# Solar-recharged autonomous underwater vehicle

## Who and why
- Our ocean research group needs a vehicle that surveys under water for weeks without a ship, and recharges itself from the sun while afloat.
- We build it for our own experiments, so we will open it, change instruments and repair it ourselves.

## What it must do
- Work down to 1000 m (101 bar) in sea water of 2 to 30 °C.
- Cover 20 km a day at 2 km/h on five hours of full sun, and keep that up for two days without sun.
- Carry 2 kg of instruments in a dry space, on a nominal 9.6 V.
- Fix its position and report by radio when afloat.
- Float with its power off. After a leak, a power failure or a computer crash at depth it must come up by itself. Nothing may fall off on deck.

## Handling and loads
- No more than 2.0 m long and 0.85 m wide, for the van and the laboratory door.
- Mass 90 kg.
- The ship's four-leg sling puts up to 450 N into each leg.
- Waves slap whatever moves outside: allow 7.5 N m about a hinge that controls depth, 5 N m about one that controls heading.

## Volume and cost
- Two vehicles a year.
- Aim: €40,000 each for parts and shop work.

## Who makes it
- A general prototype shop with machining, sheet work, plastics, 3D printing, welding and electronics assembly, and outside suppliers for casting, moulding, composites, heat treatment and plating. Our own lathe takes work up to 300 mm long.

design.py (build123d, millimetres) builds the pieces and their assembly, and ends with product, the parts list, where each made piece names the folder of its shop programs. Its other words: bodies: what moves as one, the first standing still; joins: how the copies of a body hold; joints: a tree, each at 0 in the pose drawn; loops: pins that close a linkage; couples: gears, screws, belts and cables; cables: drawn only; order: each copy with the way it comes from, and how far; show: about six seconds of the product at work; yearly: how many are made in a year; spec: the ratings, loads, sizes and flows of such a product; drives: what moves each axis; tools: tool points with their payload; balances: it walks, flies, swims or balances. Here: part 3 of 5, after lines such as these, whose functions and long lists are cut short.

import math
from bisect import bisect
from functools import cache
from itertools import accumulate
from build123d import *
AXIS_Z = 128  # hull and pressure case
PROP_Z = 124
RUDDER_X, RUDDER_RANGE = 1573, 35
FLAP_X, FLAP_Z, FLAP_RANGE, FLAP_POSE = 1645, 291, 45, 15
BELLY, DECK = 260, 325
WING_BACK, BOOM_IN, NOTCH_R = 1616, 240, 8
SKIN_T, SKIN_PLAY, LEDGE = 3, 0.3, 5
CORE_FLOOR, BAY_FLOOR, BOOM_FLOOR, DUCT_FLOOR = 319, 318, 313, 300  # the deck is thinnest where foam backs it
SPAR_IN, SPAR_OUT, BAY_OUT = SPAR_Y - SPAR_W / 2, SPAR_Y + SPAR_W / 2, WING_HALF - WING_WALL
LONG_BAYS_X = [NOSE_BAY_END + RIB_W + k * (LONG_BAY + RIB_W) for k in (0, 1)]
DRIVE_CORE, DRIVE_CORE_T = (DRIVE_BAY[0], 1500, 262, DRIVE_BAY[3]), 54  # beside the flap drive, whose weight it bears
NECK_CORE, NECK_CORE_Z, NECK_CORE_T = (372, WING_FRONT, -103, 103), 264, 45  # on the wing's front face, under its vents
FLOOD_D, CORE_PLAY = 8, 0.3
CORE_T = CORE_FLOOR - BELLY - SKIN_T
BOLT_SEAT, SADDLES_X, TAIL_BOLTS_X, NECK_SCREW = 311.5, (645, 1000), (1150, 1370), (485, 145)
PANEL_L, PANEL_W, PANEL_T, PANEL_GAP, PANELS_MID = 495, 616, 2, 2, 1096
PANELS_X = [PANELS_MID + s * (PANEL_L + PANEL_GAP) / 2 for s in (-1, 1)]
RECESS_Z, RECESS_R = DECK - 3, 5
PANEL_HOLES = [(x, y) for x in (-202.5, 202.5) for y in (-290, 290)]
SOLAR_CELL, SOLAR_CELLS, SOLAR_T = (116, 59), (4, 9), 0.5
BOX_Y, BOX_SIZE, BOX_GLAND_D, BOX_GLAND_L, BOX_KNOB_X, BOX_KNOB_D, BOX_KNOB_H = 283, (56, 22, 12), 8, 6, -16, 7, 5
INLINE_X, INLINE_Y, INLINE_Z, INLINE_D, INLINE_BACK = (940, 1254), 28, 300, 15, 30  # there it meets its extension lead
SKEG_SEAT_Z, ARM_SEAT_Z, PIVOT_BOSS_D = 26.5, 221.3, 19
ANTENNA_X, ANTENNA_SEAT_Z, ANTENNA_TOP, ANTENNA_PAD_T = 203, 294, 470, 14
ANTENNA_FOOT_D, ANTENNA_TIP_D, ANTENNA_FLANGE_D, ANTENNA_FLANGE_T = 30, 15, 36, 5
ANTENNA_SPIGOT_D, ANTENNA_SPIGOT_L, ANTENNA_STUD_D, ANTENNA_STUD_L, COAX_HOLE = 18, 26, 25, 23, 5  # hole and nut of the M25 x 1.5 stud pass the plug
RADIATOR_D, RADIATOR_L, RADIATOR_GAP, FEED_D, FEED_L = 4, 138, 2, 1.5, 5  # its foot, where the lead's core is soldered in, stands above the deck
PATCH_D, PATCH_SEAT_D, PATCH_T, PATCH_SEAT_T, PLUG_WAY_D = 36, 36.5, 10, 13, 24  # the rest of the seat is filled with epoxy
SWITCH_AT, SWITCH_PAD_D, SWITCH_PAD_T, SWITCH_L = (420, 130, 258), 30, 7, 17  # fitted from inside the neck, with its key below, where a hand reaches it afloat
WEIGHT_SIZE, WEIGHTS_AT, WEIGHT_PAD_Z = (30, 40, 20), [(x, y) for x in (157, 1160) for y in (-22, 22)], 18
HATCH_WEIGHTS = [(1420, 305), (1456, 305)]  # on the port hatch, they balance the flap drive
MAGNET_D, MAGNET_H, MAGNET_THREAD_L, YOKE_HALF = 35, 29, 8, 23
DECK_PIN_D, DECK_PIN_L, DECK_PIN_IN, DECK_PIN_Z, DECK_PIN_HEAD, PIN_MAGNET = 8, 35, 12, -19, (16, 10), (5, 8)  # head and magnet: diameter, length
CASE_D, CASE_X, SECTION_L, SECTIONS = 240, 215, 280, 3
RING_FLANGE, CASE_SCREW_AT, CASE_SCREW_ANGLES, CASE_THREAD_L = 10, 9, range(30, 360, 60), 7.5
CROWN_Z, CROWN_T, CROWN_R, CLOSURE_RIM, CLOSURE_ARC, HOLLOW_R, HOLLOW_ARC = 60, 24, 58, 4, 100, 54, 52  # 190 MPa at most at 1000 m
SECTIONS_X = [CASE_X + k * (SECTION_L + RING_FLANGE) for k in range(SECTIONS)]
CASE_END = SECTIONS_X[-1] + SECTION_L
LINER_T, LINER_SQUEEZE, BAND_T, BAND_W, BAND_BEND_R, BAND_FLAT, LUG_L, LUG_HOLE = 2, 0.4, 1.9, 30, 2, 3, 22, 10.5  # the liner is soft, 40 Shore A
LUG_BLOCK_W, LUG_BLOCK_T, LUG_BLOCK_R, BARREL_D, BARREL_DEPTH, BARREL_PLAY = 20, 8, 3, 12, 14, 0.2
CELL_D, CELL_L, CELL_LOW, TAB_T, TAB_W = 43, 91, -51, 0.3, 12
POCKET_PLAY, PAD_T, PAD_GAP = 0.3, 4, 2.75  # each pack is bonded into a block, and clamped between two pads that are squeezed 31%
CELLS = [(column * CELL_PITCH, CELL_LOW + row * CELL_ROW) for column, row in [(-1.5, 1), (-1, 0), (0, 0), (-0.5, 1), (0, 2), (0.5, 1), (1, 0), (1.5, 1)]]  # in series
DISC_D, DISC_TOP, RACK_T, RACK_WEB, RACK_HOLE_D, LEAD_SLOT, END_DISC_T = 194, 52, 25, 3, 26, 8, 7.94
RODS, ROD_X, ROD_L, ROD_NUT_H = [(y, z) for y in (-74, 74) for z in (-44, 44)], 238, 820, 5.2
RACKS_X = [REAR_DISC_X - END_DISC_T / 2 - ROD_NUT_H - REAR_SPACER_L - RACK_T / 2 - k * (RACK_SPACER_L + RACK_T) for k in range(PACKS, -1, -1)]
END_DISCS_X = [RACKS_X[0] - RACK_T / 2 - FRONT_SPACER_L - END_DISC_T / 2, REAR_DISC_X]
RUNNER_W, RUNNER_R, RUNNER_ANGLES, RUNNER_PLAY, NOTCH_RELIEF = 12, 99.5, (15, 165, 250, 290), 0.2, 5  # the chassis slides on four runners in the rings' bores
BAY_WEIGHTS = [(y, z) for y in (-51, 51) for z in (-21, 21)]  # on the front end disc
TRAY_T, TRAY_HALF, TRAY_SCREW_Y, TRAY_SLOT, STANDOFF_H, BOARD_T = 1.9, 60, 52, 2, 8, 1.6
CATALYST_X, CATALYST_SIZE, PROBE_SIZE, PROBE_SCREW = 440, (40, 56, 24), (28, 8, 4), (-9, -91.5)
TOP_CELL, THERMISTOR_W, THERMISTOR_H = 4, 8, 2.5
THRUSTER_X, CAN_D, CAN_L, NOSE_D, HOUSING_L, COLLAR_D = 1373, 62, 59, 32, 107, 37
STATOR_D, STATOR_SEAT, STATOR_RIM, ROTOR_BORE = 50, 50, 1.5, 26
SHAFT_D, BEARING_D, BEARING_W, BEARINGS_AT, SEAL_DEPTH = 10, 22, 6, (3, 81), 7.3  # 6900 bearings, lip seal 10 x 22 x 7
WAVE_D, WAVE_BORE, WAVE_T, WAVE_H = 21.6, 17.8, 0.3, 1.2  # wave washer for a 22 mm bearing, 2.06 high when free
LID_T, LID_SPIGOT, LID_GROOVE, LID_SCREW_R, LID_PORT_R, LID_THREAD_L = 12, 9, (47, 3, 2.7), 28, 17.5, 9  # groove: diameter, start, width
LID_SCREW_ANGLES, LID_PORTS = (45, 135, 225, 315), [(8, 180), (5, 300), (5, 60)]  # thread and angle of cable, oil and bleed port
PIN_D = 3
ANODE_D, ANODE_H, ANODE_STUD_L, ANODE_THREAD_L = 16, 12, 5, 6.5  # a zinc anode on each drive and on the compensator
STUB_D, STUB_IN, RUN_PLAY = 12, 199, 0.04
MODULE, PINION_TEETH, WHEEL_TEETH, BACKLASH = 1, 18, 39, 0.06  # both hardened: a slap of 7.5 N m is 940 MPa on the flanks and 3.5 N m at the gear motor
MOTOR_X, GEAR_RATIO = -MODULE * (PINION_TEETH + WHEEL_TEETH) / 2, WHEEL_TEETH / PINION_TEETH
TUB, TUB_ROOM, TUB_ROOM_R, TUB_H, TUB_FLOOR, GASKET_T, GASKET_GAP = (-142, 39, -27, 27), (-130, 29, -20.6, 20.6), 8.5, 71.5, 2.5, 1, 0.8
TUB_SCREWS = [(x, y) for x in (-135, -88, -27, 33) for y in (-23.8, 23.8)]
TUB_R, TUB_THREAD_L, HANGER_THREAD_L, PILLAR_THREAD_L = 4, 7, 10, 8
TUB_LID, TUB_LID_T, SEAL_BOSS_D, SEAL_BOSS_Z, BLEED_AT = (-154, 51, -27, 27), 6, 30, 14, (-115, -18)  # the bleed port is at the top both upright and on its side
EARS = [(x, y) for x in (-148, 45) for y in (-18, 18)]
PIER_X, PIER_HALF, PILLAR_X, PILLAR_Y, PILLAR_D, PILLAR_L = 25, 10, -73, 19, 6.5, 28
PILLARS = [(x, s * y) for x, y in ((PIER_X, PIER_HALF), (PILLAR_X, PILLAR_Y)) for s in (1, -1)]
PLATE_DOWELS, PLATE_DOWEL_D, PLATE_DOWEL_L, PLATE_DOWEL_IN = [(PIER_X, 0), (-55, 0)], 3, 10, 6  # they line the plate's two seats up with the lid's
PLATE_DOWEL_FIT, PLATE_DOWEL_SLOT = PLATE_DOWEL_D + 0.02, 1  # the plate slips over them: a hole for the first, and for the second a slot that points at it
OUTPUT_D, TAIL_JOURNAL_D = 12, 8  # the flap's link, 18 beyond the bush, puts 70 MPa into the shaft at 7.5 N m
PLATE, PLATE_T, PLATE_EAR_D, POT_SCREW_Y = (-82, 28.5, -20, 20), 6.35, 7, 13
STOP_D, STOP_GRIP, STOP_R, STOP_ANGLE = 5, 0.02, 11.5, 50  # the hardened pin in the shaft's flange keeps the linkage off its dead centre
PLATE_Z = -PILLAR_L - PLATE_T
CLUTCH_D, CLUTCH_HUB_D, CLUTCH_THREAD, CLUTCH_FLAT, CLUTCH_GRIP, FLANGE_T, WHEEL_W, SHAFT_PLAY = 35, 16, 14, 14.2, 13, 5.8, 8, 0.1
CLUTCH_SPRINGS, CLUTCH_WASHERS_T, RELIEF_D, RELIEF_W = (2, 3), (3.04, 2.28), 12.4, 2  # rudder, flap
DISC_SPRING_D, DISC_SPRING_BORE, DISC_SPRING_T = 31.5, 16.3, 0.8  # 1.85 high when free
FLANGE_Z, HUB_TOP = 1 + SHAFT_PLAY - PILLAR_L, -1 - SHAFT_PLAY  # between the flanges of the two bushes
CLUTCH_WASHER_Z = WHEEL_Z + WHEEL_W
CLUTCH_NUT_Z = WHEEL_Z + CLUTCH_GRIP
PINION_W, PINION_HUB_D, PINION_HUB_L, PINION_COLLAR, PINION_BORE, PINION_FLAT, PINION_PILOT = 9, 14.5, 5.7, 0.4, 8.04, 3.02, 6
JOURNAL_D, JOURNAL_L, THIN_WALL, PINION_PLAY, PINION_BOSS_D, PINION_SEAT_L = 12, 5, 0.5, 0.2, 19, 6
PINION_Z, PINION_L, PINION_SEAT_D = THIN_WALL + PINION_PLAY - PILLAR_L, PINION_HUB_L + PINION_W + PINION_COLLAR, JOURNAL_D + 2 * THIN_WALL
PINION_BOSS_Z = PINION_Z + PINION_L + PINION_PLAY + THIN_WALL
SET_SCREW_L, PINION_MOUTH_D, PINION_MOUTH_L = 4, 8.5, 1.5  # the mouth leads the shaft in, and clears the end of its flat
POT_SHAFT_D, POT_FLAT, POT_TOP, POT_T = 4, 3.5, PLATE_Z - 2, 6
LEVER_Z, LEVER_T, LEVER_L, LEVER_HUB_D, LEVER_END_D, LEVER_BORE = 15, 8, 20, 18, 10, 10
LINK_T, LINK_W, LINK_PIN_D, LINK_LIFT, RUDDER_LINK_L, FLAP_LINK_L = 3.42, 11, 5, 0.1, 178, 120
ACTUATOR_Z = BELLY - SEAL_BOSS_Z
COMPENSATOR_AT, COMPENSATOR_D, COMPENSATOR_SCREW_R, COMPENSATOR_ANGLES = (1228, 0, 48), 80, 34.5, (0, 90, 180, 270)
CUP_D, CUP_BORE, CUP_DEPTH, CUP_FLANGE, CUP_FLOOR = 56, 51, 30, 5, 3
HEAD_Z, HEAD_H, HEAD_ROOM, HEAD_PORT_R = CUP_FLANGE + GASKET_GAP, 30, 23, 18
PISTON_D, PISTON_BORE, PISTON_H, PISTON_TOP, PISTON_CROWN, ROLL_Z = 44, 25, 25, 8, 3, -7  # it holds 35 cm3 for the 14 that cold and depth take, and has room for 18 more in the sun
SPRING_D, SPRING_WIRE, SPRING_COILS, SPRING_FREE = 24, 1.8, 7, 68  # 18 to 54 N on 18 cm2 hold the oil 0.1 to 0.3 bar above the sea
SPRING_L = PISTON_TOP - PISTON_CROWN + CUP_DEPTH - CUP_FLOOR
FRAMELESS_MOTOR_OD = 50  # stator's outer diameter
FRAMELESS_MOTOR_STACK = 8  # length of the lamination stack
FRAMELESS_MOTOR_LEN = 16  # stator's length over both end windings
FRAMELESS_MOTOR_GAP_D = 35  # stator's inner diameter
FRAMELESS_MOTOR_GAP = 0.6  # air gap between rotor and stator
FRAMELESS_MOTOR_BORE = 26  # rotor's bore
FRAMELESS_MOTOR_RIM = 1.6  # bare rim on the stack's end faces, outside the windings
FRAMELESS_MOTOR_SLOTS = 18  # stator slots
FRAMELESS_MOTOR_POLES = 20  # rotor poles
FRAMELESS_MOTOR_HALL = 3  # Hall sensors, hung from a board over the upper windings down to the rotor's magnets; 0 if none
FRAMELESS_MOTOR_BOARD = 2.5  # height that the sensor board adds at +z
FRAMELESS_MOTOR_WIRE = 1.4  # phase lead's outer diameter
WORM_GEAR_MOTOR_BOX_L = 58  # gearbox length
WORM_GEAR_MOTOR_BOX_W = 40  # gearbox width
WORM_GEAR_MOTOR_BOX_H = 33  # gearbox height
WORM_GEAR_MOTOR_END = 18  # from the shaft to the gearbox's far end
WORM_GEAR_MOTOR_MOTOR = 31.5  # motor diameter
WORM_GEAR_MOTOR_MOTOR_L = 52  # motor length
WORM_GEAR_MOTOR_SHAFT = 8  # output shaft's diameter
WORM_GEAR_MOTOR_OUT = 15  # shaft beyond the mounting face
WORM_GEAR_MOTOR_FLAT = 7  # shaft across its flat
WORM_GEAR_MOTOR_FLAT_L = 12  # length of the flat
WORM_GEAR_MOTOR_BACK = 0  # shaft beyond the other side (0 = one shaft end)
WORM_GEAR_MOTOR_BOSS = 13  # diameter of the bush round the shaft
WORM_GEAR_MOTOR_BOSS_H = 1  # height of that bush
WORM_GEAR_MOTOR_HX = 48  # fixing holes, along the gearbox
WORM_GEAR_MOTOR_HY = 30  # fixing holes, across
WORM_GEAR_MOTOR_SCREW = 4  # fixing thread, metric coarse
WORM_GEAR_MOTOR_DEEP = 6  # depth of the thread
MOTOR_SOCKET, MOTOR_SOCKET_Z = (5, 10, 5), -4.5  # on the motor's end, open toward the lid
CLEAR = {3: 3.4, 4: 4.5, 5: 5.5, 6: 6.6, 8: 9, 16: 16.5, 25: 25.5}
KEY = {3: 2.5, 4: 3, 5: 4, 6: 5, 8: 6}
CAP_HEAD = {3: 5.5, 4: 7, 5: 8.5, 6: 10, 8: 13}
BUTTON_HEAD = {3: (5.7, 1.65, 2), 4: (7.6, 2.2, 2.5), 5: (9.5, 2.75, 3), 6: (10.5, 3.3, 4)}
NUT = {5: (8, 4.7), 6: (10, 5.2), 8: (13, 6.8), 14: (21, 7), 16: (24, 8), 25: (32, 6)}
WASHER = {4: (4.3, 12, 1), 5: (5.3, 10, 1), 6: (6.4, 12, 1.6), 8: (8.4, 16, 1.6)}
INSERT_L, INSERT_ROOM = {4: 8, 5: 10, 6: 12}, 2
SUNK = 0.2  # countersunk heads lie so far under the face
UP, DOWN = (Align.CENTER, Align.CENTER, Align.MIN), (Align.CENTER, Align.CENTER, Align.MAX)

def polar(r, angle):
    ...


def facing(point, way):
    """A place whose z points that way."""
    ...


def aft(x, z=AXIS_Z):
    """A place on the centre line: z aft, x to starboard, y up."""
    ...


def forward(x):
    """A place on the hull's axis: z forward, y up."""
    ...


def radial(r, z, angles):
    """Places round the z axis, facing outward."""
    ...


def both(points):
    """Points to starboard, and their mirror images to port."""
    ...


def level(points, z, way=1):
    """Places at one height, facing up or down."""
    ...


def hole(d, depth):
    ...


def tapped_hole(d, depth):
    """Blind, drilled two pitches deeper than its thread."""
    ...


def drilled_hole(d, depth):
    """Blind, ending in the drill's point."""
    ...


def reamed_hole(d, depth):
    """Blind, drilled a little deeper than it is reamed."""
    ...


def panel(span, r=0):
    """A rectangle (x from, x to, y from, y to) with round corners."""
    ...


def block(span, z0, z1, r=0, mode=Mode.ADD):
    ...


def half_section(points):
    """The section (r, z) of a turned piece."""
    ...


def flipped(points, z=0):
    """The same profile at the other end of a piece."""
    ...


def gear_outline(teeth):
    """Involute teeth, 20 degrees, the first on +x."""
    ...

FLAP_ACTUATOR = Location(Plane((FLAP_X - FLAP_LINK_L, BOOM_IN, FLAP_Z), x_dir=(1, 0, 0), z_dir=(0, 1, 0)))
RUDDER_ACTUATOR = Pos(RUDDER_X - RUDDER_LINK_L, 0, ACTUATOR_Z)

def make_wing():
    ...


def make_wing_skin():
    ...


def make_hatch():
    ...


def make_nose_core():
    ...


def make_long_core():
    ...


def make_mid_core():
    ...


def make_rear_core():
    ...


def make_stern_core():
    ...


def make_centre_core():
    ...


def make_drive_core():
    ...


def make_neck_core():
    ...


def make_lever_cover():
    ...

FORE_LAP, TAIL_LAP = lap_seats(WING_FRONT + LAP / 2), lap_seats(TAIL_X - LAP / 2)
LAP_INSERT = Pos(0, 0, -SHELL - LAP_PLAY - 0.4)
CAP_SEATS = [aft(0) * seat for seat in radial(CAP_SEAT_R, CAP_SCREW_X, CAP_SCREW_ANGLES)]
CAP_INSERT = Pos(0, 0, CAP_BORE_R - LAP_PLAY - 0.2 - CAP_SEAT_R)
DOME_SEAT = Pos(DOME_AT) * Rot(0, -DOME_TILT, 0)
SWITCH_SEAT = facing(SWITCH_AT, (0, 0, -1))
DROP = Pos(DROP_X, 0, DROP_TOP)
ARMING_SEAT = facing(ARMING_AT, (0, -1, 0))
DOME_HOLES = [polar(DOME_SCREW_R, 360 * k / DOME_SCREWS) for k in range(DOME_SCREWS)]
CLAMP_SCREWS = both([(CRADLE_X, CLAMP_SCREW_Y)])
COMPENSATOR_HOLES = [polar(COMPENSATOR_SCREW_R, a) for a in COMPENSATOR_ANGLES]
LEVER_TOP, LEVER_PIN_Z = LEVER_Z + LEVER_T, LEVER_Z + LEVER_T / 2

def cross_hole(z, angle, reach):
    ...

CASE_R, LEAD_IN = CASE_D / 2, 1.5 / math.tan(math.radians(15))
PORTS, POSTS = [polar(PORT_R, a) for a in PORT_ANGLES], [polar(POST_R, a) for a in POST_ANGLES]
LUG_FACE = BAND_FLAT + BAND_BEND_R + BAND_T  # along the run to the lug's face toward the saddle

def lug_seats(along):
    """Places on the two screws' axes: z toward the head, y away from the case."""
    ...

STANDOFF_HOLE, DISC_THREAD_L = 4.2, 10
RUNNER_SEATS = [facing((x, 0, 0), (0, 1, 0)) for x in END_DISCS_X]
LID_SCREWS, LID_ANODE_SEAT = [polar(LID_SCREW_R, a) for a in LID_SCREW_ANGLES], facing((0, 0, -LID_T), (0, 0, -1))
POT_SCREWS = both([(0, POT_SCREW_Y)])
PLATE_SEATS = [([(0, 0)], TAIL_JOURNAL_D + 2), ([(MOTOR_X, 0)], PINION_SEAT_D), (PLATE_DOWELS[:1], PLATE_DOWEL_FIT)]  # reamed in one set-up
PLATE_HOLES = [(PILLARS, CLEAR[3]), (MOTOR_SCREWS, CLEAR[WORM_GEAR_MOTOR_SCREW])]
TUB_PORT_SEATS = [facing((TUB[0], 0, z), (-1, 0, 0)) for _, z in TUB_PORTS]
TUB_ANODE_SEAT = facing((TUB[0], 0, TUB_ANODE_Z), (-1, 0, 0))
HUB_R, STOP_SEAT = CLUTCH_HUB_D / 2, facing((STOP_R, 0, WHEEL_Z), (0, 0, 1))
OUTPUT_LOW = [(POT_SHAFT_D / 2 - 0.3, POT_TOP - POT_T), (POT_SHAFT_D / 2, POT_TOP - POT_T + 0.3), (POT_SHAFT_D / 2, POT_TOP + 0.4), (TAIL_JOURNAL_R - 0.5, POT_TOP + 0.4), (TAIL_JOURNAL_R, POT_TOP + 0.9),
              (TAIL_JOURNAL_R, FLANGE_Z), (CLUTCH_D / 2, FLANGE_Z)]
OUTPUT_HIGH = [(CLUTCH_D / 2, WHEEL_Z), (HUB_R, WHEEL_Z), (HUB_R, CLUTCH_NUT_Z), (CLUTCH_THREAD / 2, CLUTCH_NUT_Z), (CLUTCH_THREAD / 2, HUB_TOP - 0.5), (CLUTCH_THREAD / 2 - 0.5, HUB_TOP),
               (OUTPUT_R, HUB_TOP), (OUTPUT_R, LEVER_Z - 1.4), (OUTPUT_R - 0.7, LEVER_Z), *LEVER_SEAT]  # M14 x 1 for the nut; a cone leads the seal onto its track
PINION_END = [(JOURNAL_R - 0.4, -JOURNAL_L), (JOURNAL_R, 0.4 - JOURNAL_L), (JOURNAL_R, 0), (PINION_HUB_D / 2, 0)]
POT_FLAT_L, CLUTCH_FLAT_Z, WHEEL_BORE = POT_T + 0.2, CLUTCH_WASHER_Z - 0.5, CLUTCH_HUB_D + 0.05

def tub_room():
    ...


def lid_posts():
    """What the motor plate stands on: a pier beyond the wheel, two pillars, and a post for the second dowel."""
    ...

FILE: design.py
def make_actuator_lid():
    with BuildPart() as lid:
        block(TUB_LID, 0, TUB_LID_T, TUB_R)
        Cylinder(SEAL_BOSS_D / 2, SEAL_BOSS_Z, align=UP)
        extrude(lid_posts(), amount=PILLAR_L, dir=(0, 0, -1))
        with Locations(level([(MOTOR_X, 0)], PINION_BOSS_Z, -1)):
            Cylinder(PINION_BOSS_D / 2, -PINION_BOSS_Z, align=DOWN)
            reamed_hole(PINION_SEAT_D, PINION_SEAT_L)
        with Locations(level(PLATE_DOWELS, -PILLAR_L, -1)):
            reamed_hole(PLATE_DOWEL_D - STOP_GRIP, PLATE_DOWEL_IN)
        with Locations((0, 0, SEAL_BOSS_Z)):
            hole(OUTPUT_D + 2, SEAL_BOSS_Z)
            hole(BEARING_D, SEAL_DEPTH)
            Cone(BEARING_D / 2, BEARING_D / 2 + 0.3, 0.3, align=DOWN, mode=Mode.SUBTRACT)
        for points, d in ((TUB_SCREWS, CLEAR[3]), (EARS, CLEAR[4]), ([BLEED_AT], 5)):
            with Locations(level(points, TUB_LID_T)):
                hole(d, TUB_LID_T)
        with Locations(level(PILLARS, -PILLAR_L, -1)):
            tapped_hole(3, PILLAR_THREAD_L)
    return lid.part


def make_actuator_gasket():
    with BuildPart() as gasket:
        with BuildSketch():
            add(panel(TUB, TUB_R))
            add(tub_room(), mode=Mode.SUBTRACT)
            with Locations(TUB_SCREWS):
                Circle(CLEAR[3] / 2, mode=Mode.SUBTRACT)
        extrude(amount=GASKET_T)
    return gasket.part


def stop_slot():
    with BuildSketch() as slot:
        SlotArc(Edge.make_circle(STOP_R, start_angle=-STOP_ANGLE, end_angle=STOP_ANGLE), STOP_D + 0.6)
    return slot.sketch


def dowel_slot():
    with BuildSketch() as slot:
        with Locations(PLATE_DOWELS[1]):
            SlotCenterToCenter(PLATE_DOWEL_SLOT, PLATE_DOWEL_FIT)
    return slot.sketch


def make_motor_plate():
    with BuildPart() as plate:
        with BuildSketch():
            add(panel(PLATE, TUB_ROOM_R - 0.5))
            with Locations((PILLAR_X, 0)):
                SlotCenterToCenter(2 * PILLAR_Y, PLATE_EAR_D, rotation=90)
            add([stop_slot(), dowel_slot()], mode=Mode.SUBTRACT)
            for points, d in (*PLATE_SEATS, *PLATE_HOLES, (POT_SCREWS, 3)):
                with Locations(points):
                    Circle(d / 2, mode=Mode.SUBTRACT)
        extrude(amount=PLATE_T)
    return plate.part


def make_gear_wheel():
    """A plain disc, whose two faces are those of the slip clutch."""
    with BuildPart() as wheel:
        extrude(gear_outline(WHEEL_TEETH), amount=WHEEL_W, dir=(0, 0, 1))
        with Locations((0, 0, WHEEL_W)):
            hole(WHEEL_BORE, WHEEL_W)
        chamfer([e for e in wheel.edges().filter_by(GeomType.CIRCLE) if e.is_closed], 0.4)
    return wheel.part


def clutch_washer(thickness):
    with BuildPart() as plate:
        with BuildSketch():
            Circle(CLUTCH_D / 2)
            with BuildSketch(mode=Mode.SUBTRACT):
                Circle(HUB_R + 0.15)
                Rectangle(CLUTCH_FLAT + 0.2, CLUTCH_D, mode=Mode.INTERSECT)
        extrude(amount=thickness)
    return plate.part


def make_rudder_clutch_washer():
    """Thicker by the spring that the rudder's clutch goes without."""
    return clutch_washer(CLUTCH_WASHERS_T[0])


def make_flap_clutch_washer():
    return clutch_washer(CLUTCH_WASHERS_T[1])


def pinion_bore():
    """For the motor's 8 mm D shaft."""
    with BuildSketch() as bore:
        Circle(PINION_BORE / 2)
        add(panel((PINION_FLAT, PINION_BORE, -PINION_BORE, PINION_BORE)), mode=Mode.SUBTRACT)
    return bore.sketch


def make_pinion():
    with BuildPart() as pinion:
        revolve(half_section([(0, -JOURNAL_L), *PINION_END, *flipped(PINION_END, PINION_L), (0, PINION_L + JOURNAL_L)]))
        extrude(Pos(0, 0, PINION_HUB_L) * gear_outline(PINION_TEETH), amount=PINION_W, dir=(0, 0, 1))
        extrude(pinion_bore(), amount=PINION_L + JOURNAL_L, both=True, mode=Mode.SUBTRACT)
        with Locations(level([(0, 0)], -JOURNAL_L, -1)):
            drilled_hole(PINION_MOUTH_D, PINION_MOUTH_L)
        with Locations(radial(PINION_HUB_D / 2, PINION_HUB_L / 2, [0])):
            hole(3, PINION_HUB_D / 2)
    return pinion.part


def make_output_shaft():
    with BuildPart() as shaft:
        revolve(half_section([(0, POT_TOP - POT_T), *OUTPUT_LOW, *OUTPUT_HIGH, (0, LEVER_TOP)]))
        block((POT_FLAT - POT_SHAFT_D / 2, POT_SHAFT_D, -POT_SHAFT_D, POT_SHAFT_D), POT_TOP - POT_T, POT_TOP - POT_T + POT_FLAT_L, mode=Mode.SUBTRACT)
        revolve(Plane.XZ * panel((RELIEF_D / 2, HUB_R, CLUTCH_NUT_Z, CLUTCH_NUT_Z + RELIEF_W)), mode=Mode.SUBTRACT)
        cross_hole(LEVER_PIN_Z, 0, OUTPUT_D)
        for s in (1, -1):  # two flats key the clutch's washer
            block((*sorted((s * CLUTCH_FLAT / 2, s * CLUTCH_HUB_D)), -CLUTCH_HUB_D, CLUTCH_HUB_D), CLUTCH_FLAT_Z, HUB_TOP, mode=Mode.SUBTRACT)
        with Locations(STOP_SEAT):
            hole(STOP_D - STOP_GRIP, FLANGE_T)
    return shaft.part


# ---------------------------------------------------------------- oil compensator

CUP_OUTSIDE = [(CUP_D / 2 - 1, -CUP_DEPTH), (CUP_D / 2, 1 - CUP_DEPTH), (CUP_D / 2, 0), (COMPENSATOR_D / 2, 0), (COMPENSATOR_D / 2, CUP_FLANGE)]
CUP_INSIDE = [(CUP_BORE / 2 + 0.5, CUP_FLANGE), (CUP_BORE / 2, CUP_FLANGE - 0.5), (CUP_BORE / 2, CUP_FLOOR - CUP_DEPTH), (FLOOD_D / 2, CUP_FLOOR - CUP_DEPTH)]
HEAD_PORTS = [polar(HEAD_PORT_R, a) for a in (180, 36, 108, 252, 324)]  # hoses to rudder drive, thruster and flap drive; filler; relief valve
HEAD_ANODE_SEAT = radial(COMPENSATOR_D / 2, HEAD_H / 2, [45])[0]


def make_compensator_cup():
    """It houses the spring and is open to the sea, which presses on the diaphragm from below."""
    with BuildPart() as cup:
        revolve(half_section([(FLOOD_D / 2, -CUP_DEPTH), *CUP_OUTSIDE, *CUP_INSIDE]))
        with Locations(level(COMPENSATOR_HOLES, CUP_FLANGE)):
            hole(CLEAR[4], CUP_FLANGE)
    return cup.part


def make_compensator_head():
    with BuildPart() as head:
        Cylinder(COMPENSATOR_D / 2, HEAD_H, align=UP)
        Cylinder(CUP_BORE / 2, HEAD_ROOM, align=UP, mode=Mode.SUBTRACT)
        for points, d in ((COMPENSATOR_HOLES, CLEAR[4]), (HEAD_PORTS, 5)):
            with Locations(level(points, HEAD_H)):
                hole(d, HEAD_H)
        with Locations(HEAD_ANODE_SEAT):
            tapped_hole(4, ANODE_THREAD_L)
    return head.part


def make_compensator_piston():
    with BuildPart() as piston:
        Cylinder(PISTON_D / 2, PISTON_H, align=UP)
        chamfer(piston.edges().sort_by(Axis.Z)[-1], 1)
        Cylinder(PISTON_BORE / 2, PISTON_H - PISTON_CROWN, align=UP, mode=Mode.SUBTRACT)
    return piston.part


def make_compensator_spring():
    return tube(SPRING_D - 2 * SPRING_WIRE, SPRING_D, SPRING_L)


# ---------------------------------------------------------------- bought parts

def tube(bore, d, length):
    with BuildPart() as part:
        Cylinder(d / 2, length, align=UP)
        Cylinder(bore / 2, length, align=UP, mode=Mode.SUBTRACT)
    return part.part


def hexagon(across, z0, z1, mode=Mode.ADD):
    with BuildSketch(Plane.XY.offset(z0)) as outline:
        RegularPolygon(across / 2, 6, major_radius=False)
    extrude(outline.sketch, amount=z1 - z0, mode=mode)


def shank(d, length):
    tip = min(0.12 * d, 0.6)
    return [(0, -length), (d / 2 - tip, -length), (d / 2, tip - length)]


@cache
def cap_screw(d, length):
    head = CAP_HEAD[d] / 2
    with BuildPart() as screw:
        revolve(half_section([*shank(d, length), (d / 2, 0), (head, 0), (head, 0.9 * d), (head - 0.08 * d, d), (0, d)]))
        hexagon(KEY[d], 0.45 * d, d, Mode.SUBTRACT)
    return screw.part


@cache
def button_screw(d, length):
    head, high, key = BUTTON_HEAD[d]
    with BuildPart() as screw:
        revolve(half_section([*shank(d, length), (d / 2, 0), (head / 2, 0), (head / 2, 0.15 * high), (0.62 * key, high, -0.55 * head), (0, high)]))
        hexagon(key, 0.4 * high, high, Mode.SUBTRACT)
    return screw.part


@cache
def sunk_screw(d, length):
    with BuildPart() as screw:
        revolve(half_section([*shank(d, length), (d / 2, -0.62 * d), (1.12 * d, 0), (0, 0)]))
        hexagon(KEY[d - 1], -0.44 * d, 0, Mode.SUBTRACT)
    return screw.part


@cache
def nut(d):
    across, high = NUT[d]
    with BuildPart() as part:
        hexagon(across, 0, high)
        Cylinder(d / 2, high, align=UP, mode=Mode.SUBTRACT)
    return part.part


@cache
def washer(d):
    return tube(*WASHER[d])


@cache
def insert(d):
    with BuildPart() as part:
        Cylinder((d + 1) / 2, INSERT_L[d], align=DOWN)
        hole(d, INSERT_L[d])
    return part.part


@cache
def spring_pin(length):
    """ISO 8752, about its middle."""
    with BuildPart() as pin:
        Cylinder(PIN_D / 2, length)
        chamfer(pin.edges().filter_by(GeomType.CIRCLE), 0.3)
        Cylinder(PIN_D / 2 - 0.6, length, mode=Mode.SUBTRACT)
        block((-0.18, 0.18, -PIN_D, 0), -length, length, mode=Mode.SUBTRACT)
    return pin.part


@cache
def flanged_bush(bore, length, flange, wall=1):
    inner, outer, end = bore / 2, bore / 2 + wall, wall - length
    with BuildPart() as bush:
        revolve(half_section([(inner, end), (inner + 0.55 * wall, end), (outer, end + 0.8 * wall), (outer, 0), (flange / 2, 0), (flange / 2, wall), (inner + 0.3, wall), (inner, wall - 0.3)]))
    return bush.part


@cache
def o_ring(bore, cord):
    with BuildPart() as ring:
        Torus((bore + cord) / 2, cord / 2)
    return ring.part


@cache
def plain_rod(d, length, tip):
    with BuildPart() as rod:
        Cylinder(d / 2, length, align=UP)
        chamfer(rod.edges().filter_by(GeomType.CIRCLE), tip)
    return rod.part


def make_barrel_nut():
    """Its thread runs along z."""
    with BuildPart() as barrel:
        Cylinder(BARREL_D / 2, BAND_W, rotation=(0, 90, 0))
        chamfer(barrel.edges().filter_by(GeomType.CIRCLE), 0.5)
        Cylinder(3, BARREL_D + 1, mode=Mode.SUBTRACT)
        block((BAND_W / 2 - 1.5, BAND_W / 2, -0.6, 0.6), -BARREL_D, BARREL_D, mode=Mode.SUBTRACT)
    return barrel.part


def make_bearing_inner_ring():
    return tube(SHAFT_D, 13.6, BEARING_W)


def make_bearing_outer_ring():
    return tube(13.8, BEARING_D, BEARING_W)


def make_wave_washer():
    rise = (WAVE_H - WAVE_T) / 2
    rims = [Edge.make_spline([(*polar(d / 2, a), rise + rise * math.cos(math.radians(3 * a))) for a in range(0, 360, 10)], periodic=True) for d in (WAVE_BORE, WAVE_D)]
    with BuildPart() as ring:
        extrude(Face.make_surface_from_curves(*rims), amount=WAVE_T, dir=(0, 0, 1))
    return ring.part


def clutch_spring(axis):
    """DIN 2093 C 31.5, as it is set in the rudder's clutch (0) or the flap's (1)."""
    inner, outer, rise = DISC_SPRING_BORE / 2, DISC_SPRING_D / 2, CLUTCH_GRIP - WHEEL_W - CLUTCH_WASHERS_T[axis] - CLUTCH_SPRINGS[axis] * DISC_SPRING_T
    with BuildPart() as spring:
        revolve(half_section([(inner, rise), (outer, 0), (outer, DISC_SPRING_T), (inner, rise + DISC_SPRING_T)]))
    return spring.part


def make_lock_nut():
    """ISO 7040, M8."""
    with BuildPart() as part:
        add(nut(8))
        revolve(half_section([(4, NUT[8][1]), (6.1, NUT[8][1]), (5.2, 9.2), (4, 9.2)]))
    return part.part


def make_clinch_nut():
    with BuildPart() as part:
        revolve(half_section([(1.5, -0.9), (STANDOFF_HOLE / 2, -0.9), (STANDOFF_HOLE / 2, 0), (3.15, 0), (3.15, 1.5), (1.5, 1.5)]))
    return part.part


def make_thermistor():
    """On a soft pad that lies on the cell."""
    with BuildPart() as pad:
        block((-5, 5, -THERMISTOR_W / 2, THERMISTOR_W / 2), -1, THERMISTOR_H)
        with Locations(facing((0, 0, -CELL_D / 2), (1, 0, 0))):
            Cylinder(CELL_D / 2, 12, mode=Mode.SUBTRACT)
    return pad.part


def make_threaded_rod():
    with BuildPart() as rod:
        revolve(half_section([*shank(6, ROD_L), (3, 0), (0, 0)]))
    return rod.part

def make_dome_nut():
    with BuildPart() as part:
        hexagon(10, 0, 4.8)
        revolve(half_section([(0, 4.8), (4.75, 4.8), (4.75, 7.25), (0, 12, -4.75)]))
        Cylinder(3, 7.2, align=UP, mode=Mode.SUBTRACT)
    return part.part


def make_set_screw():
    with BuildPart() as screw:
        revolve(half_section([*shank(3, SET_SCREW_L), (1.5, 0), (0, 0)]))
        hexagon(1.5, -1.5, 0, Mode.SUBTRACT)
    return screw.part


def make_shoulder_screw():
    """Its shoulder seats on z = 0."""
    high = LINK_T + 2 * LINK_LIFT
    with BuildPart() as screw:
        revolve(half_section([*shank(4, 7), (2, 0), ((LINK_PIN_D - RUN_PLAY) / 2, 0), ((LINK_PIN_D - RUN_PLAY) / 2, high), (4.5, high), (4.5, high + 3.5), (0, high + 3.5)]))
        hexagon(2.5, high + 1.2, high + 3.5, Mode.SUBTRACT)
    return screw.part


def make_standoff():
    """Self-clinching: its head lies flush with the sheet's far face, z = 0."""
    return tube(3, STANDOFF_HOLE, STANDOFF_H)


def make_eye_bolt():
    with BuildPart() as bolt:
        revolve(half_section([*shank(8, 58), (4, 0), (10, 0), (10, 2.7), (2.2, 6), (0, 6)]))
        with Locations(Location((0, 0, 18), (90, 0, 0))):
            Torus(14, 4)
    return bolt.part


def lip_seal(d):
    """d x 22 x 7, type AS: the oil side is up, the dirt lip below."""
    lips = [(2.1, 2), (1.8, 2.9), (2.4, 4.6), (2.4, 6.2), (1.6, 6.6), (0, 5), (1.4, 2), (1.4, 1.3), (0, 0.7), (0, 0.3), (1.5, 0)]
    with BuildPart() as seal:
        revolve(half_section([(10.5, 0), (11, 0.7), (11, 6.3), (10.5, 7), (9.7, 7), (9.4, 6.6), (9.4, 2), *[(d / 2 + r, z) for r, z in lips]]))
    return seal.part


def make_frameless_motor_stack():
    with BuildPart() as stack:
        with Locations((0, 0, FRAMELESS_MOTOR_STACK / 2)):
            Cylinder(FRAMELESS_MOTOR_OD / 2, FRAMELESS_MOTOR_STACK)
            Cylinder(FRAMELESS_MOTOR_GAP_D / 2, FRAMELESS_MOTOR_STACK, mode=Mode.SUBTRACT)
        with Locations((0, 0, FRAMELESS_MOTOR_STACK / 2)):
            with PolarLocations(FRAMELESS_MOTOR_GAP_D / 2, FRAMELESS_MOTOR_SLOTS):
                Box(2.4, 1.2, FRAMELESS_MOTOR_STACK, mode=Mode.SUBTRACT)  # slot mouths between the teeth
    return stack.part


def make_frameless_motor_windings():
    tall = (FRAMELESS_MOTOR_LEN - FRAMELESS_MOTOR_STACK) / 2
    outer, inner = FRAMELESS_MOTOR_OD / 2 - FRAMELESS_MOTOR_RIM, FRAMELESS_MOTOR_GAP_D / 2 + 1.3
    with BuildPart() as windings:
        for z in (-tall / 2, FRAMELESS_MOTOR_STACK + tall / 2):
            with Locations((0, 0, z)):
                Cylinder(outer, tall)
                Cylinder(inner, tall, mode=Mode.SUBTRACT)
        ends = windings.edges().filter_by(GeomType.CIRCLE).group_by(Axis.Z)
        chamfer(ends[0] + ends[-1], tall * 0.3)
        for z in (-tall, FRAMELESS_MOTOR_STACK + tall):
            with Locations((0, 0, z)):
                with PolarLocations((outer + inner) / 2, FRAMELESS_MOTOR_SLOTS):
                    Box(outer - inner + 2, 0.5 + FRAMELESS_MOTOR_OD / 150, tall * 1.5, mode=Mode.SUBTRACT)  # between the coils
    return windings.part


def make_frameless_motor_rotor():
    outer = FRAMELESS_MOTOR_GAP_D / 2 - FRAMELESS_MOTOR_GAP
    with BuildPart() as rotor:
        with Locations((0, 0, FRAMELESS_MOTOR_STACK / 2)):
            Cylinder(outer, FRAMELESS_MOTOR_STACK + 4)  # the magnets stand 2 mm out at each end
            Cylinder(FRAMELESS_MOTOR_BORE / 2, FRAMELESS_MOTOR_STACK + 4, mode=Mode.SUBTRACT)
            with PolarLocations(outer, FRAMELESS_MOTOR_POLES):
                Box((outer - FRAMELESS_MOTOR_BORE / 2) * 1.1, 0.5, FRAMELESS_MOTOR_STACK + 4, mode=Mode.SUBTRACT)  # between the magnets
    return rotor.part


def make_frameless_motor_leads():
    top = (FRAMELESS_MOTOR_LEN + FRAMELESS_MOTOR_STACK) / 2
    mid = (FRAMELESS_MOTOR_OD / 2 - FRAMELESS_MOTOR_RIM + FRAMELESS_MOTOR_GAP_D / 2 + 1.3) / 2
    with BuildPart() as leads:
        for k in (-1, 0, 1):  # three phases; the first 15 mm of about 300
            with Locations(Location((0, 0, 0), (0, 0, 180 + (k + 0.5) * 360 / FRAMELESS_MOTOR_SLOTS)) * Location((mid, 0, top + 7.5))):
                Cylinder(FRAMELESS_MOTOR_WIRE / 2, 15)
        if FRAMELESS_MOTOR_HALL:
            with BuildPart(mode=Mode.ADD):
                with Locations((0, 0, top + 0.6)):
                    Cylinder(mid + 2, 1.2)
                    Cylinder(FRAMELESS_MOTOR_GAP_D / 2 + 0.4, 1.2, mode=Mode.SUBTRACT)
                    Box(FRAMELESS_MOTOR_OD, FRAMELESS_MOTOR_OD, 9, align=(Align.MAX, Align.CENTER, Align.CENTER), mode=Mode.SUBTRACT)
                for k in (-1, 0, 1):  # the sensors reach down beside the magnets' ends, 120 electrical degrees apart
                    with Locations(Location((0, 0, 0), (0, 0, k * 240 / FRAMELESS_MOTOR_POLES)) * Location((FRAMELESS_MOTOR_GAP_D / 2 + 0.65, 0, FRAMELESS_MOTOR_STACK + 0.2))):
                        Box(1, 2.8, top + 0.8 - FRAMELESS_MOTOR_STACK, align=(Align.CENTER, Align.CENTER, Align.MIN))
                for k in (-2, -1, 0, 1, 2):
                    with Locations((mid, k * 1.4, top + FRAMELESS_MOTOR_BOARD / 2)):
                        Box(1.2, 1.2, FRAMELESS_MOTOR_BOARD)  # pads of the five thin sensor leads
    return leads.part


def make_worm_gear_motor_gearbox():
    mid = WORM_GEAR_MOTOR_END - WORM_GEAR_MOTOR_BOX_L / 2
    with BuildPart() as gearbox:
        with Locations((mid, 0, -WORM_GEAR_MOTOR_BOX_H / 2)):
            Box(WORM_GEAR_MOTOR_BOX_L, WORM_GEAR_MOTOR_BOX_W, WORM_GEAR_MOTOR_BOX_H)
        fillet(gearbox.edges().filter_by(Axis.Z), 3)
        with BuildSketch(Plane.XY.offset(-2)):
            with Locations((mid, 0)):
                RectangleRounded(WORM_GEAR_MOTOR_BOX_L, WORM_GEAR_MOTOR_BOX_W, 3)
                RectangleRounded(WORM_GEAR_MOTOR_BOX_L - 0.8, WORM_GEAR_MOTOR_BOX_W - 0.8, 2.6, mode=Mode.SUBTRACT)
        extrude(amount=-0.4, mode=Mode.SUBTRACT)  # the joint under the cover plate
        with Locations((0, 0, WORM_GEAR_MOTOR_BOSS_H / 2)):
            Cylinder(WORM_GEAR_MOTOR_BOSS / 2, WORM_GEAR_MOTOR_BOSS_H)
        with Locations((0, 0, -WORM_GEAR_MOTOR_BOX_H / 2)):
            Cylinder(WORM_GEAR_MOTOR_SHAFT / 2 + 0.05, 2 * WORM_GEAR_MOTOR_BOX_H, mode=Mode.SUBTRACT)
        with Locations(*[(mid + x * WORM_GEAR_MOTOR_HX / 2, y * WORM_GEAR_MOTOR_HY / 2, -WORM_GEAR_MOTOR_DEEP / 2) for x in (-1, 1) for y in (-1, 1)]):
            Cylinder(WORM_GEAR_MOTOR_SCREW / 2, WORM_GEAR_MOTOR_DEEP, mode=Mode.SUBTRACT)
    return gearbox.part


def make_worm_gear_motor_motor():
    back = WORM_GEAR_MOTOR_END - WORM_GEAR_MOTOR_BOX_L - WORM_GEAR_MOTOR_MOTOR_L
    with BuildPart() as motor:
        with Locations(Location((back + WORM_GEAR_MOTOR_MOTOR_L / 2, 0, -WORM_GEAR_MOTOR_BOX_H / 2), (0, 90, 0))):
            Cylinder(WORM_GEAR_MOTOR_MOTOR / 2, WORM_GEAR_MOTOR_MOTOR_L)
        fillet(motor.faces().sort_by(Axis.X)[0].edges(), 1.5)
        with Locations(Location((back - 1.2, 0, -WORM_GEAR_MOTOR_BOX_H / 2), (0, 90, 0))):
            Cylinder(WORM_GEAR_MOTOR_MOTOR * 0.2, 2.4)  # the rear bearing
    return motor.part


def make_worm_gear_motor_tags():
    back = WORM_GEAR_MOTOR_END - WORM_GEAR_MOTOR_BOX_L - WORM_GEAR_MOTOR_MOTOR_L
    long, wide, high = MOTOR_SOCKET
    with BuildPart() as tags:  # a keyed shroud, its four pins left out
        with Locations((back - long / 2, 0, MOTOR_SOCKET_Z)):
            Box(long, wide, high)
            Box(long - 1.4, wide - 1.4, high, align=UP, mode=Mode.SUBTRACT)
            Box(long, 2, high, align=(Align.MAX, Align.CENTER, Align.MIN), mode=Mode.SUBTRACT)
    return tags.part


def make_worm_gear_motor_shaft():
    with BuildPart() as shaft:
        with Locations((0, 0, (WORM_GEAR_MOTOR_OUT - WORM_GEAR_MOTOR_BOX_H - WORM_GEAR_MOTOR_BACK) / 2)):
            Cylinder(WORM_GEAR_MOTOR_SHAFT / 2, WORM_GEAR_MOTOR_OUT + WORM_GEAR_MOTOR_BOX_H + WORM_GEAR_MOTOR_BACK)
        chamfer(shaft.edges().filter_by(GeomType.CIRCLE), 0.4)
        with Locations((WORM_GEAR_MOTOR_FLAT, 0, WORM_GEAR_MOTOR_OUT - WORM_GEAR_MOTOR_FLAT_L / 2)):
            Box(WORM_GEAR_MOTOR_SHAFT, WORM_GEAR_MOTOR_SHAFT, WORM_GEAR_MOTOR_FLAT_L, mode=Mode.SUBTRACT)
        if WORM_GEAR_MOTOR_BACK:
            with Locations((WORM_GEAR_MOTOR_FLAT, 0, WORM_GEAR_MOTOR_FLAT_L / 2 - WORM_GEAR_MOTOR_BOX_H - WORM_GEAR_MOTOR_BACK)):
                Box(WORM_GEAR_MOTOR_SHAFT, WORM_GEAR_MOTOR_SHAFT, WORM_GEAR_MOTOR_FLAT_L, mode=Mode.SUBTRACT)
    return shaft.part


def make_potentiometer():
    """Hollow-shaft type, on two feet."""
    with BuildPart() as body:
        with Locations((0, 0, POT_TOP)):
            Cylinder(9, POT_T, align=DOWN)
        block((-3.5, 3.5, -POT_SCREW_Y - 3.5, POT_SCREW_Y + 3.5), PLATE_Z - 3, PLATE_Z, 3)
        with Locations((0, 0, PLATE_Z)):
            hole(12, PLATE_Z - POT_TOP)
            hole(8.1, PLATE_Z - POT_TOP + POT_T - 1)
            hole(POT_SHAFT_D + 0.6, 10)
        with Locations(level(POT_SCREWS, PLATE_Z)):
            hole(CLEAR[3], 3)
    return body.part


def make_pot_rotor():
    with BuildPart() as rotor:
        with Locations((0, 0, POT_TOP - POT_T + 1.1)):
            add(tube(POT_SHAFT_D + 0.04, 8, POT_T - 1.1))
        block((POT_FLAT - POT_SHAFT_D / 2 + 0.02, 2.5, -2, 2), POT_TOP - POT_T + 1.1, POT_TOP)
    return rotor.part


def make_diaphragm():
    """Top-hat type: it rolls between piston and cup."""
    inner, outer, rim = PISTON_D / 2, CUP_BORE / 2, CUP_FLANGE - (GASKET_T - GASKET_GAP) / 2
    with BuildPart() as diaphragm:
        revolve(half_section([(0, PISTON_TOP), (inner, PISTON_TOP), (inner, ROLL_Z), (outer, ROLL_Z, -(outer - inner) / 2), (outer, rim), (COMPENSATOR_D / 2, rim), (COMPENSATOR_D / 2, rim + GASKET_T),
                              (outer - 0.6, rim + GASKET_T), (outer - 0.6, ROLL_Z), (inner + 0.6, ROLL_Z, (outer - inner) / 2 - 0.6), (inner + 0.6, PISTON_TOP + 0.6), (0, PISTON_TOP + 0.6)]))
        with Locations(level(COMPENSATOR_HOLES, rim + GASKET_T)):
            hole(CLEAR[4], GASKET_T)
    return diaphragm.part


def fitting(d, length, across, high, body, bore=0):
    """A screw-in fitting with an O-ring under its hexagon."""
    with BuildPart() as part:
        revolve(half_section([*shank(d, length), (d / 2, 0), (d / 2, high), *body, (0, body[-1][1])]))
        hexagon(across, 0, high)
        if bore:
            Cylinder(bore / 2, 200, mode=Mode.SUBTRACT)
    return part.part


PLUG_AT, PLUG_END, BARB_END, PENETRATOR_END, COUPLING_END, ARMING_END = 12, 52, 15, 16, 34, 34
MAGNET_LEAD_Z, SWITCH_BODY = 18, 15


def socket(body, key=True):
    """A connector's threaded nose on its body; a coaxial one has a centre pin in place of the key."""
    with BuildPart() as part:
        add(body)
        with Locations((0, 0, 24)):
            hole(10, 8)
        if key:
            block((-0.8, 0.8, 3.5, 6), 16, 24)
        else:
            with Locations((0, 0, 16)):
                Cylinder(0.7, 6, align=UP)
    return part.part


def make_bulkhead_connector():
    return socket(fitting(16, CROWN_T, 22, 8, [(8, 24)]))


def make_coaxial_connector():
    return socket(fitting(16, CROWN_T, 22, 8, [(8, 24)]), key=False)


def make_inline_socket():
    with BuildPart() as body:
        revolve(half_section([(0, -INLINE_BACK), (4.5, -INLINE_BACK), (INLINE_D / 2, 10 - INLINE_BACK), (INLINE_D / 2, 0), (9, 0), (9, 8), (8, 8), (8, 24), (0, 24)]))
    return socket(body.part)


def make_socket_clip():
    """Its base is bonded to the spar, toward +y."""
    with BuildPart() as clip:
        with BuildSketch():
            Circle(INLINE_D / 2 + 1.5)
            add([panel((-4, 4, 0, SPAR_IN - INLINE_Y)), panel((-10, 10, SPAR_IN - INLINE_Y - 1.5, SPAR_IN - INLINE_Y))])
            Circle(INLINE_D / 2, mode=Mode.SUBTRACT)
            add(panel((-5.5, 5.5, -INLINE_D, 0)), mode=Mode.SUBTRACT)
        extrude(amount=-16)
    return clip.part


def plug(back):
    with BuildPart() as part:
        revolve(half_section([(8, PLUG_AT), (10.5, PLUG_AT), (10.5, 29), (7.5, 30), *back, (0, back[-1][1]), (0, 24), (8, 24)]))
    return part.part


def make_cable_plug():
    return plug([(7.5, 42), (4.5, PLUG_END)])


def make_coaxial_plug():
    return plug([(6, 32), (6, 42), (3, PLUG_END)])


def make_dummy_plug():
    return plug([(7.5, 35), (6.5, 36)])


def make_main_switch():
    """The potted reed lies behind the hexagon; the deck pin is its key and plugs into the threaded nose."""
    with BuildPart() as switch:
        add(fitting(16, SWITCH_L, 22, 3, [(8, SWITCH_BODY - 2), (4, SWITCH_BODY)]))
        with Locations(facing((0, 0, -SWITCH_L), (0, 0, -1))):
            hole(DECK_PIN_D + 0.4, DECK_PIN_IN)
    return switch.part


def make_release_magnet():
    with BuildPart() as magnet:
        Cylinder(MAGNET_D / 2, MAGNET_H, align=UP)
        with Locations((0, 0, MAGNET_H)):
            hole(5, MAGNET_THREAD_L + 1)
    return magnet.part


def make_drive_anode():
    with BuildPart() as anode:
        revolve(half_section([*shank(4, ANODE_STUD_L), (2, 0), (ANODE_D / 2, 0), (ANODE_D / 2, ANODE_H - 1.5), (ANODE_D / 2 - 1.5, ANODE_H), (0, ANODE_H)]))
        hexagon(4, ANODE_H - 4, ANODE_H, Mode.SUBTRACT)
    return anode.part


def make_leak_probe():
    with BuildPart() as probe:
        Box(*PROBE_SIZE, align=UP)
        with Locations((PROBE_SCREW[0], 0, PROBE_SIZE[2])):
            hole(CLEAR[3], PROBE_SIZE[2])
    return probe.part


def make_position_antenna():
    with BuildPart() as patch:
        Cylinder(PATCH_D / 2, PATCH_T, align=UP)
    return patch.part


def make_anode():
    with BuildPart() as anode:
        add(tube(CLEAR[6], 36, 16))
        chamfer(anode.edges().group_by(Axis.Z)[-1].sort_by(SortBy.RADIUS)[-1], 3)
    return anode.part


def make_trim_weight():
    with BuildPart() as weight:
        Box(*WEIGHT_SIZE, align=UP)
        chamfer(weight.edges().filter_by(Axis.Z), 3)
        Cylinder(CLEAR[5] / 2, WEIGHT_SIZE[2], align=UP, mode=Mode.SUBTRACT)
    return weight.part


def make_cell():
    with BuildPart() as cell:
        revolve(half_section([(0, 0), (CELL_D / 2 - 1, 0), (CELL_D / 2, 1), (CELL_D / 2, CELL_L - 2.5), (CELL_D / 2 - 1, CELL_L - 1.5), (9, CELL_L - 1.5), (9, CELL_L), (0, CELL_L)]))
    return cell.part


def module(size):
    """A cased module with two fixing ears."""
    _, length, width, high = size
    with BuildPart() as case:
        block((-length / 2, length / 2, -width / 2, width / 2), 0, high, 3)
        block((-5, 5, -width / 2 - 8, width / 2 + 8), 0, 3, 3)
        with Locations(level(both([(0, width / 2 + 4)]), 3)):
            hole(CLEAR[3], 3)
    return case.part


def make_catalyst():
    with BuildPart() as cartridge:
        Box(*CATALYST_SIZE, align=DOWN)
        fillet(cartridge.edges().filter_by(Axis.Z), 6)
    return cartridge.part


def make_panel_laminate():
    with BuildPart() as laminate:
        block((-PANEL_L / 2, PANEL_L / 2, -PANEL_W / 2, PANEL_W / 2), 0, PANEL_T, RECESS_R)
        with Locations(level(PANEL_HOLES, PANEL_T)):
            hole(CLEAR[5] + 0.5, PANEL_T)
    return laminate.part


def make_panel_cells():
    (long, wide), (rows, columns) = SOLAR_CELL, SOLAR_CELLS
    with BuildPart() as cells:
        Box(long * rows, wide * columns, SOLAR_T / 2, align=UP)
        with GridLocations(long, wide, rows, columns):
            Box(long - 1.5, wide - 1.5, SOLAR_T, align=UP)
    return cells.part


def make_junction_box():
    with BuildPart() as box:
        Box(*BOX_SIZE, align=UP)
        fillet(box.edges().filter_by(Axis.Z), 5)
        chamfer(box.edges().group_by(Axis.Z)[-1], 2)
        with Locations(facing((0, BOX_SIZE[1] / 2, BOX_SIZE[2] / 2), (0, 1, 0))):
            Cylinder(BOX_GLAND_D / 2, BOX_GLAND_L, align=UP)
        with Locations((BOX_KNOB_X, 0, BOX_SIZE[2])):
            Cylinder(BOX_KNOB_D / 2, BOX_KNOB_H, align=UP)  # the cap of its potting hole
    return box.part


# ---------------------------------------------------------------- places

def lifted(places, z):
    return [place * Pos(0, 0, z) for place in places]


def inside(units, places):
    """The same places in each of several units."""
    return [unit * place for unit in units for place in places]


TURNED_OVER = Rot(180, 0, 0)
ALONG_X, ALONG_Y = Rot(0, 90, 0), Rot(-90, 0, 0)
ACTUATORS = [RUDDER_ACTUATOR, FLAP_ACTUATOR]
CRANK_TURNS = (0, -FLAP_POSE)
CRANKS = [actuator * Rot(0, 0, turn) for actuator, turn in zip(ACTUATORS, CRANK_TURNS)]
RUDDER_STOCK = Pos(RUDDER_X, 0, ACTUATOR_Z)
FLAP_STUBS = [Location(Plane((FLAP_X, s * BOOM_IN, FLAP_Z), x_dir=(s, 0, 0), z_dir=(0, s, 0))) * Rot(0, 0, -s * FLAP_POSE) for s in (1, -1)]
LEVERS = lifted([*CRANKS, RUDDER_STOCK, FLAP_STUBS[0]], LEVER_Z)
LEVER_ENDS = [lever * Pos(0, LEVER_L, LEVER_T) for lever in LEVERS]
MOTORS = [actuator * Pos(MOTOR_X, 0, PLATE_Z) for actuator in ACTUATORS]
MOTOR_SHAFTS = [motor * Rot(0, 0, -turn * GEAR_RATIO % (360 / PINION_TEETH)) for motor, turn in zip(MOTORS, CRANK_TURNS)]
PINIONS = lifted(MOTOR_SHAFTS, PINION_Z - PLATE_Z)
SPRING_STACKS = [[crank * Pos(0, 0, CLUTCH_WASHER_Z + washer_t + k * DISC_SPRING_T) for k in range(count)] for crank, washer_t, count in zip(CRANKS, CLUTCH_WASHERS_T, CLUTCH_SPRINGS)]
THRUSTER = aft(THRUSTER_X, PROP_Z)
STATOR = THRUSTER * Pos(0, 0, STATOR_SEAT) * TURNED_OVER * Rot(0, 0, -10)
THRUSTER_PORTS = [THRUSTER * facing((*polar(LID_PORT_R, angle), -LID_T), (0, 0, -1)) for _, angle in LID_PORTS]
COMPENSATOR = Pos(COMPENSATOR_AT)
COMPENSATOR_PORTS = inside([COMPENSATOR], level(HEAD_PORTS, HEAD_Z + HEAD_H))
PENETRATORS = [THRUSTER_PORTS[0], *inside(ACTUATORS, TUB_PORT_SEATS[:1])]
BARBS = [THRUSTER_PORTS[1], *inside(ACTUATORS, TUB_PORT_SEATS[1:]), *COMPENSATOR_PORTS[:2]]
BLEED_SCREWS = [THRUSTER_PORTS[2], *inside(ACTUATORS, level([BLEED_AT], TUB_LID_T))]
DRIVE_ANODES = [THRUSTER * LID_ANODE_SEAT, *inside(ACTUATORS, [TUB_ANODE_SEAT]), COMPENSATOR * Pos(0, 0, HEAD_Z) * HEAD_ANODE_SEAT]
CLOSURES = [aft(CASE_END), forward(CASE_X)]
REAR_PORTS, FRONT_PORTS = (inside([closure], level(PORTS, CROWN_Z)) for closure in CLOSURES)
CONNECTORS = [*REAR_PORTS[:5], *(FRONT_PORTS[k] for k in (3, 0, 5))]  # flap, two panels, rudder, thruster; main switch, release magnet, service
COAXIALS = FRONT_PORTS[1:3]  # radio and position antenna
INLINES = [Location(Plane((x, s * INLINE_Y, INLINE_Z), x_dir=(0, 0, 1), z_dir=(-s, 0, 0))) for x, s in zip(INLINE_X, (1, -1))]
JOINT_FACES = [face for x in SECTIONS_X for face in (aft(x), forward(x + SECTION_L))]  # z points into the tube
CASE_SCREWS = inside(JOINT_FACES, radial(CASE_R - SUNK, CASE_SCREW_AT, CASE_SCREW_ANGLES))
LUGS = inside(map(aft, SADDLES_X), lug_seats(LUG_FACE - BAND_T))
PACK_STARTS = [x + RACK_WEB / 2 + PAD_GAP for x in RACKS_X[:-1]]
CELL_PLACES = [aft(x) * Pos(cell) * (Pos(0, 0, CELL_L) * TURNED_OVER if k % 2 else Pos()) for x in PACK_STARTS for k, cell in enumerate(CELLS)]
TAB_PLACES = [aft(x + (-TAB_T if k % 2 else CELL_L)) * Pos(a) * Rot(0, 0, math.degrees(math.atan2(b[1] - a[1], b[0] - a[0])))
              for x in PACK_STARTS for k, (a, b) in enumerate(zip(CELLS, CELLS[1:]))]
PADS = [pad for x in PACK_STARTS for pad in (aft(x - PAD_GAP), forward(x + CELL_L + PAD_GAP))]
NUT_FACES = [(END_DISCS_X[1], 1), (END_DISCS_X[1], -1), (END_DISCS_X[0], -1)]
ROD_NUTS = [facing((x + way * END_DISC_T / 2, y, AXIS_Z + z), (way, 0, 0)) for x, way in NUT_FACES for y, z in RODS]
SPACERS = inside([aft(END_DISCS_X[0] + END_DISC_T / 2), *[aft(x + RACK_T / 2) for x in RACKS_X]], list(map(Pos, RODS)))  # four behind each disc, from the front
RUNNERS = [Pos(0, 0, AXIS_Z) * Rot(angle, 0, 0) * Pos(0, RUNNER_R, 0) for angle in RUNNER_ANGLES]
RUNNER_SCREWS = [runner * seat * Pos(0, 0, -SUNK) for seat in RUNNER_SEATS for runner in RUNNERS]
PANELS = [Pos(x, 0, RECESS_Z) * Rot(0, 0, turn) for x, turn in zip(PANELS_X, (0, 180))]
OTHER_SIDE = Pos(0, 0, 2 * (BELLY + SKIN_T) + CORE_T) * TURNED_OVER
CORE = Pos(0, 0, BELLY + SKIN_T)
EAR_SEATS = [RUDDER_ACTUATOR * Pos(ear) for ear in EARS]
FORE_INSERTS = [*[seat * LAP_INSERT for seat in FORE_LAP], *[seat * CAP_INSERT for seat in CAP_SEATS], *[DOME_SEAT * Pos(p) for p in DOME_HOLES]]
TAIL_INSERTS = [*[seat * LAP_INSERT for seat in TAIL_LAP], *EAR_SEATS, *level(CLAMP_SCREWS, PROP_Z), *inside([COMPENSATOR], level(COMPENSATOR_HOLES, 0))]
RUDDER_BUSHES = [facing((RUDDER_X, 0, z), (0, 0, 1)) for z in (SKEG_SEAT_Z, BELLY)]
ANTENNA = Pos(ANTENNA_X, 0, ANTENNA_SEAT_Z)
RADIATOR = ANTENNA * Pos(0, 0, ANTENNA_FLANGE_T + ANTENNA_SPIGOT_L + RADIATOR_GAP)
SWITCH = SWITCH_SEAT * Pos(0, 0, -SWITCH_PAD_T) * TURNED_OVER
ARMING = DROP * ARMING_SEAT
KEEL_SEATS, BAY_SEATS = [Pos(x, y, WEIGHT_PAD_Z) for x, y in WEIGHTS_AT], inside([forward(END_DISCS_X[0] - END_DISC_T / 2)], map(Pos, BAY_WEIGHTS))
HATCH_SEATS = [Pos(x, -y, BELLY + SKIN_T) for x, y in HATCH_WEIGHTS]
THERMISTORS = [Pos(x + CELL_L / 2, 0, AXIS_Z + CELLS[TOP_CELL][1] + CELL_D / 2) for x in PACK_STARTS]
PROBES = [aft(x + END_DISC_T / 2, AXIS_Z + PROBE_SCREW[1]) for x in END_DISCS_X]  # one at each end, since water runs to the lower


def copies(piece, places):
    return [place * piece for place in places]


if __name__ == "__main__":
    assembly = Compound(children=[
        Pos() * make_wing(),  # Wing-1
        Pos(0, 0, BELLY) * make_wing_skin(),  # Wing skin-1
        *copies(make_hatch(), [Pos(0, 0, BELLY), Pos(0, 0, BELLY + SKIN_T) * TURNED_OVER]),  # Hatch
        *copies(make_nose_core(), [CORE, OTHER_SIDE * CORE]),  # Nose core
        *copies(make_long_core(), [side * Pos(x, 0, 0) * CORE for side in (Pos(), OTHER_SIDE) for x in LONG_BAYS_X]),  # Long core
        *copies(make_mid_core(), [CORE, OTHER_SIDE * CORE]),  # Mid core
        *copies(make_rear_core(), [CORE, OTHER_SIDE * CORE]),  # Rear core
        *copies(make_stern_core(), [CORE, OTHER_SIDE * CORE]),  # Stern core
        CORE * make_centre_core(),  # Centre core-1
        Pos(0, 0, BAY_FLOOR - DRIVE_CORE_T) * make_drive_core(),  # Drive core-1
        Pos(CORE_PLAY, 0, NECK_CORE_Z) * make_neck_core(),  # Neck core-1
        Pos(0, 0, RECESS_Z) * make_lever_cover(),  # Lever cover-1
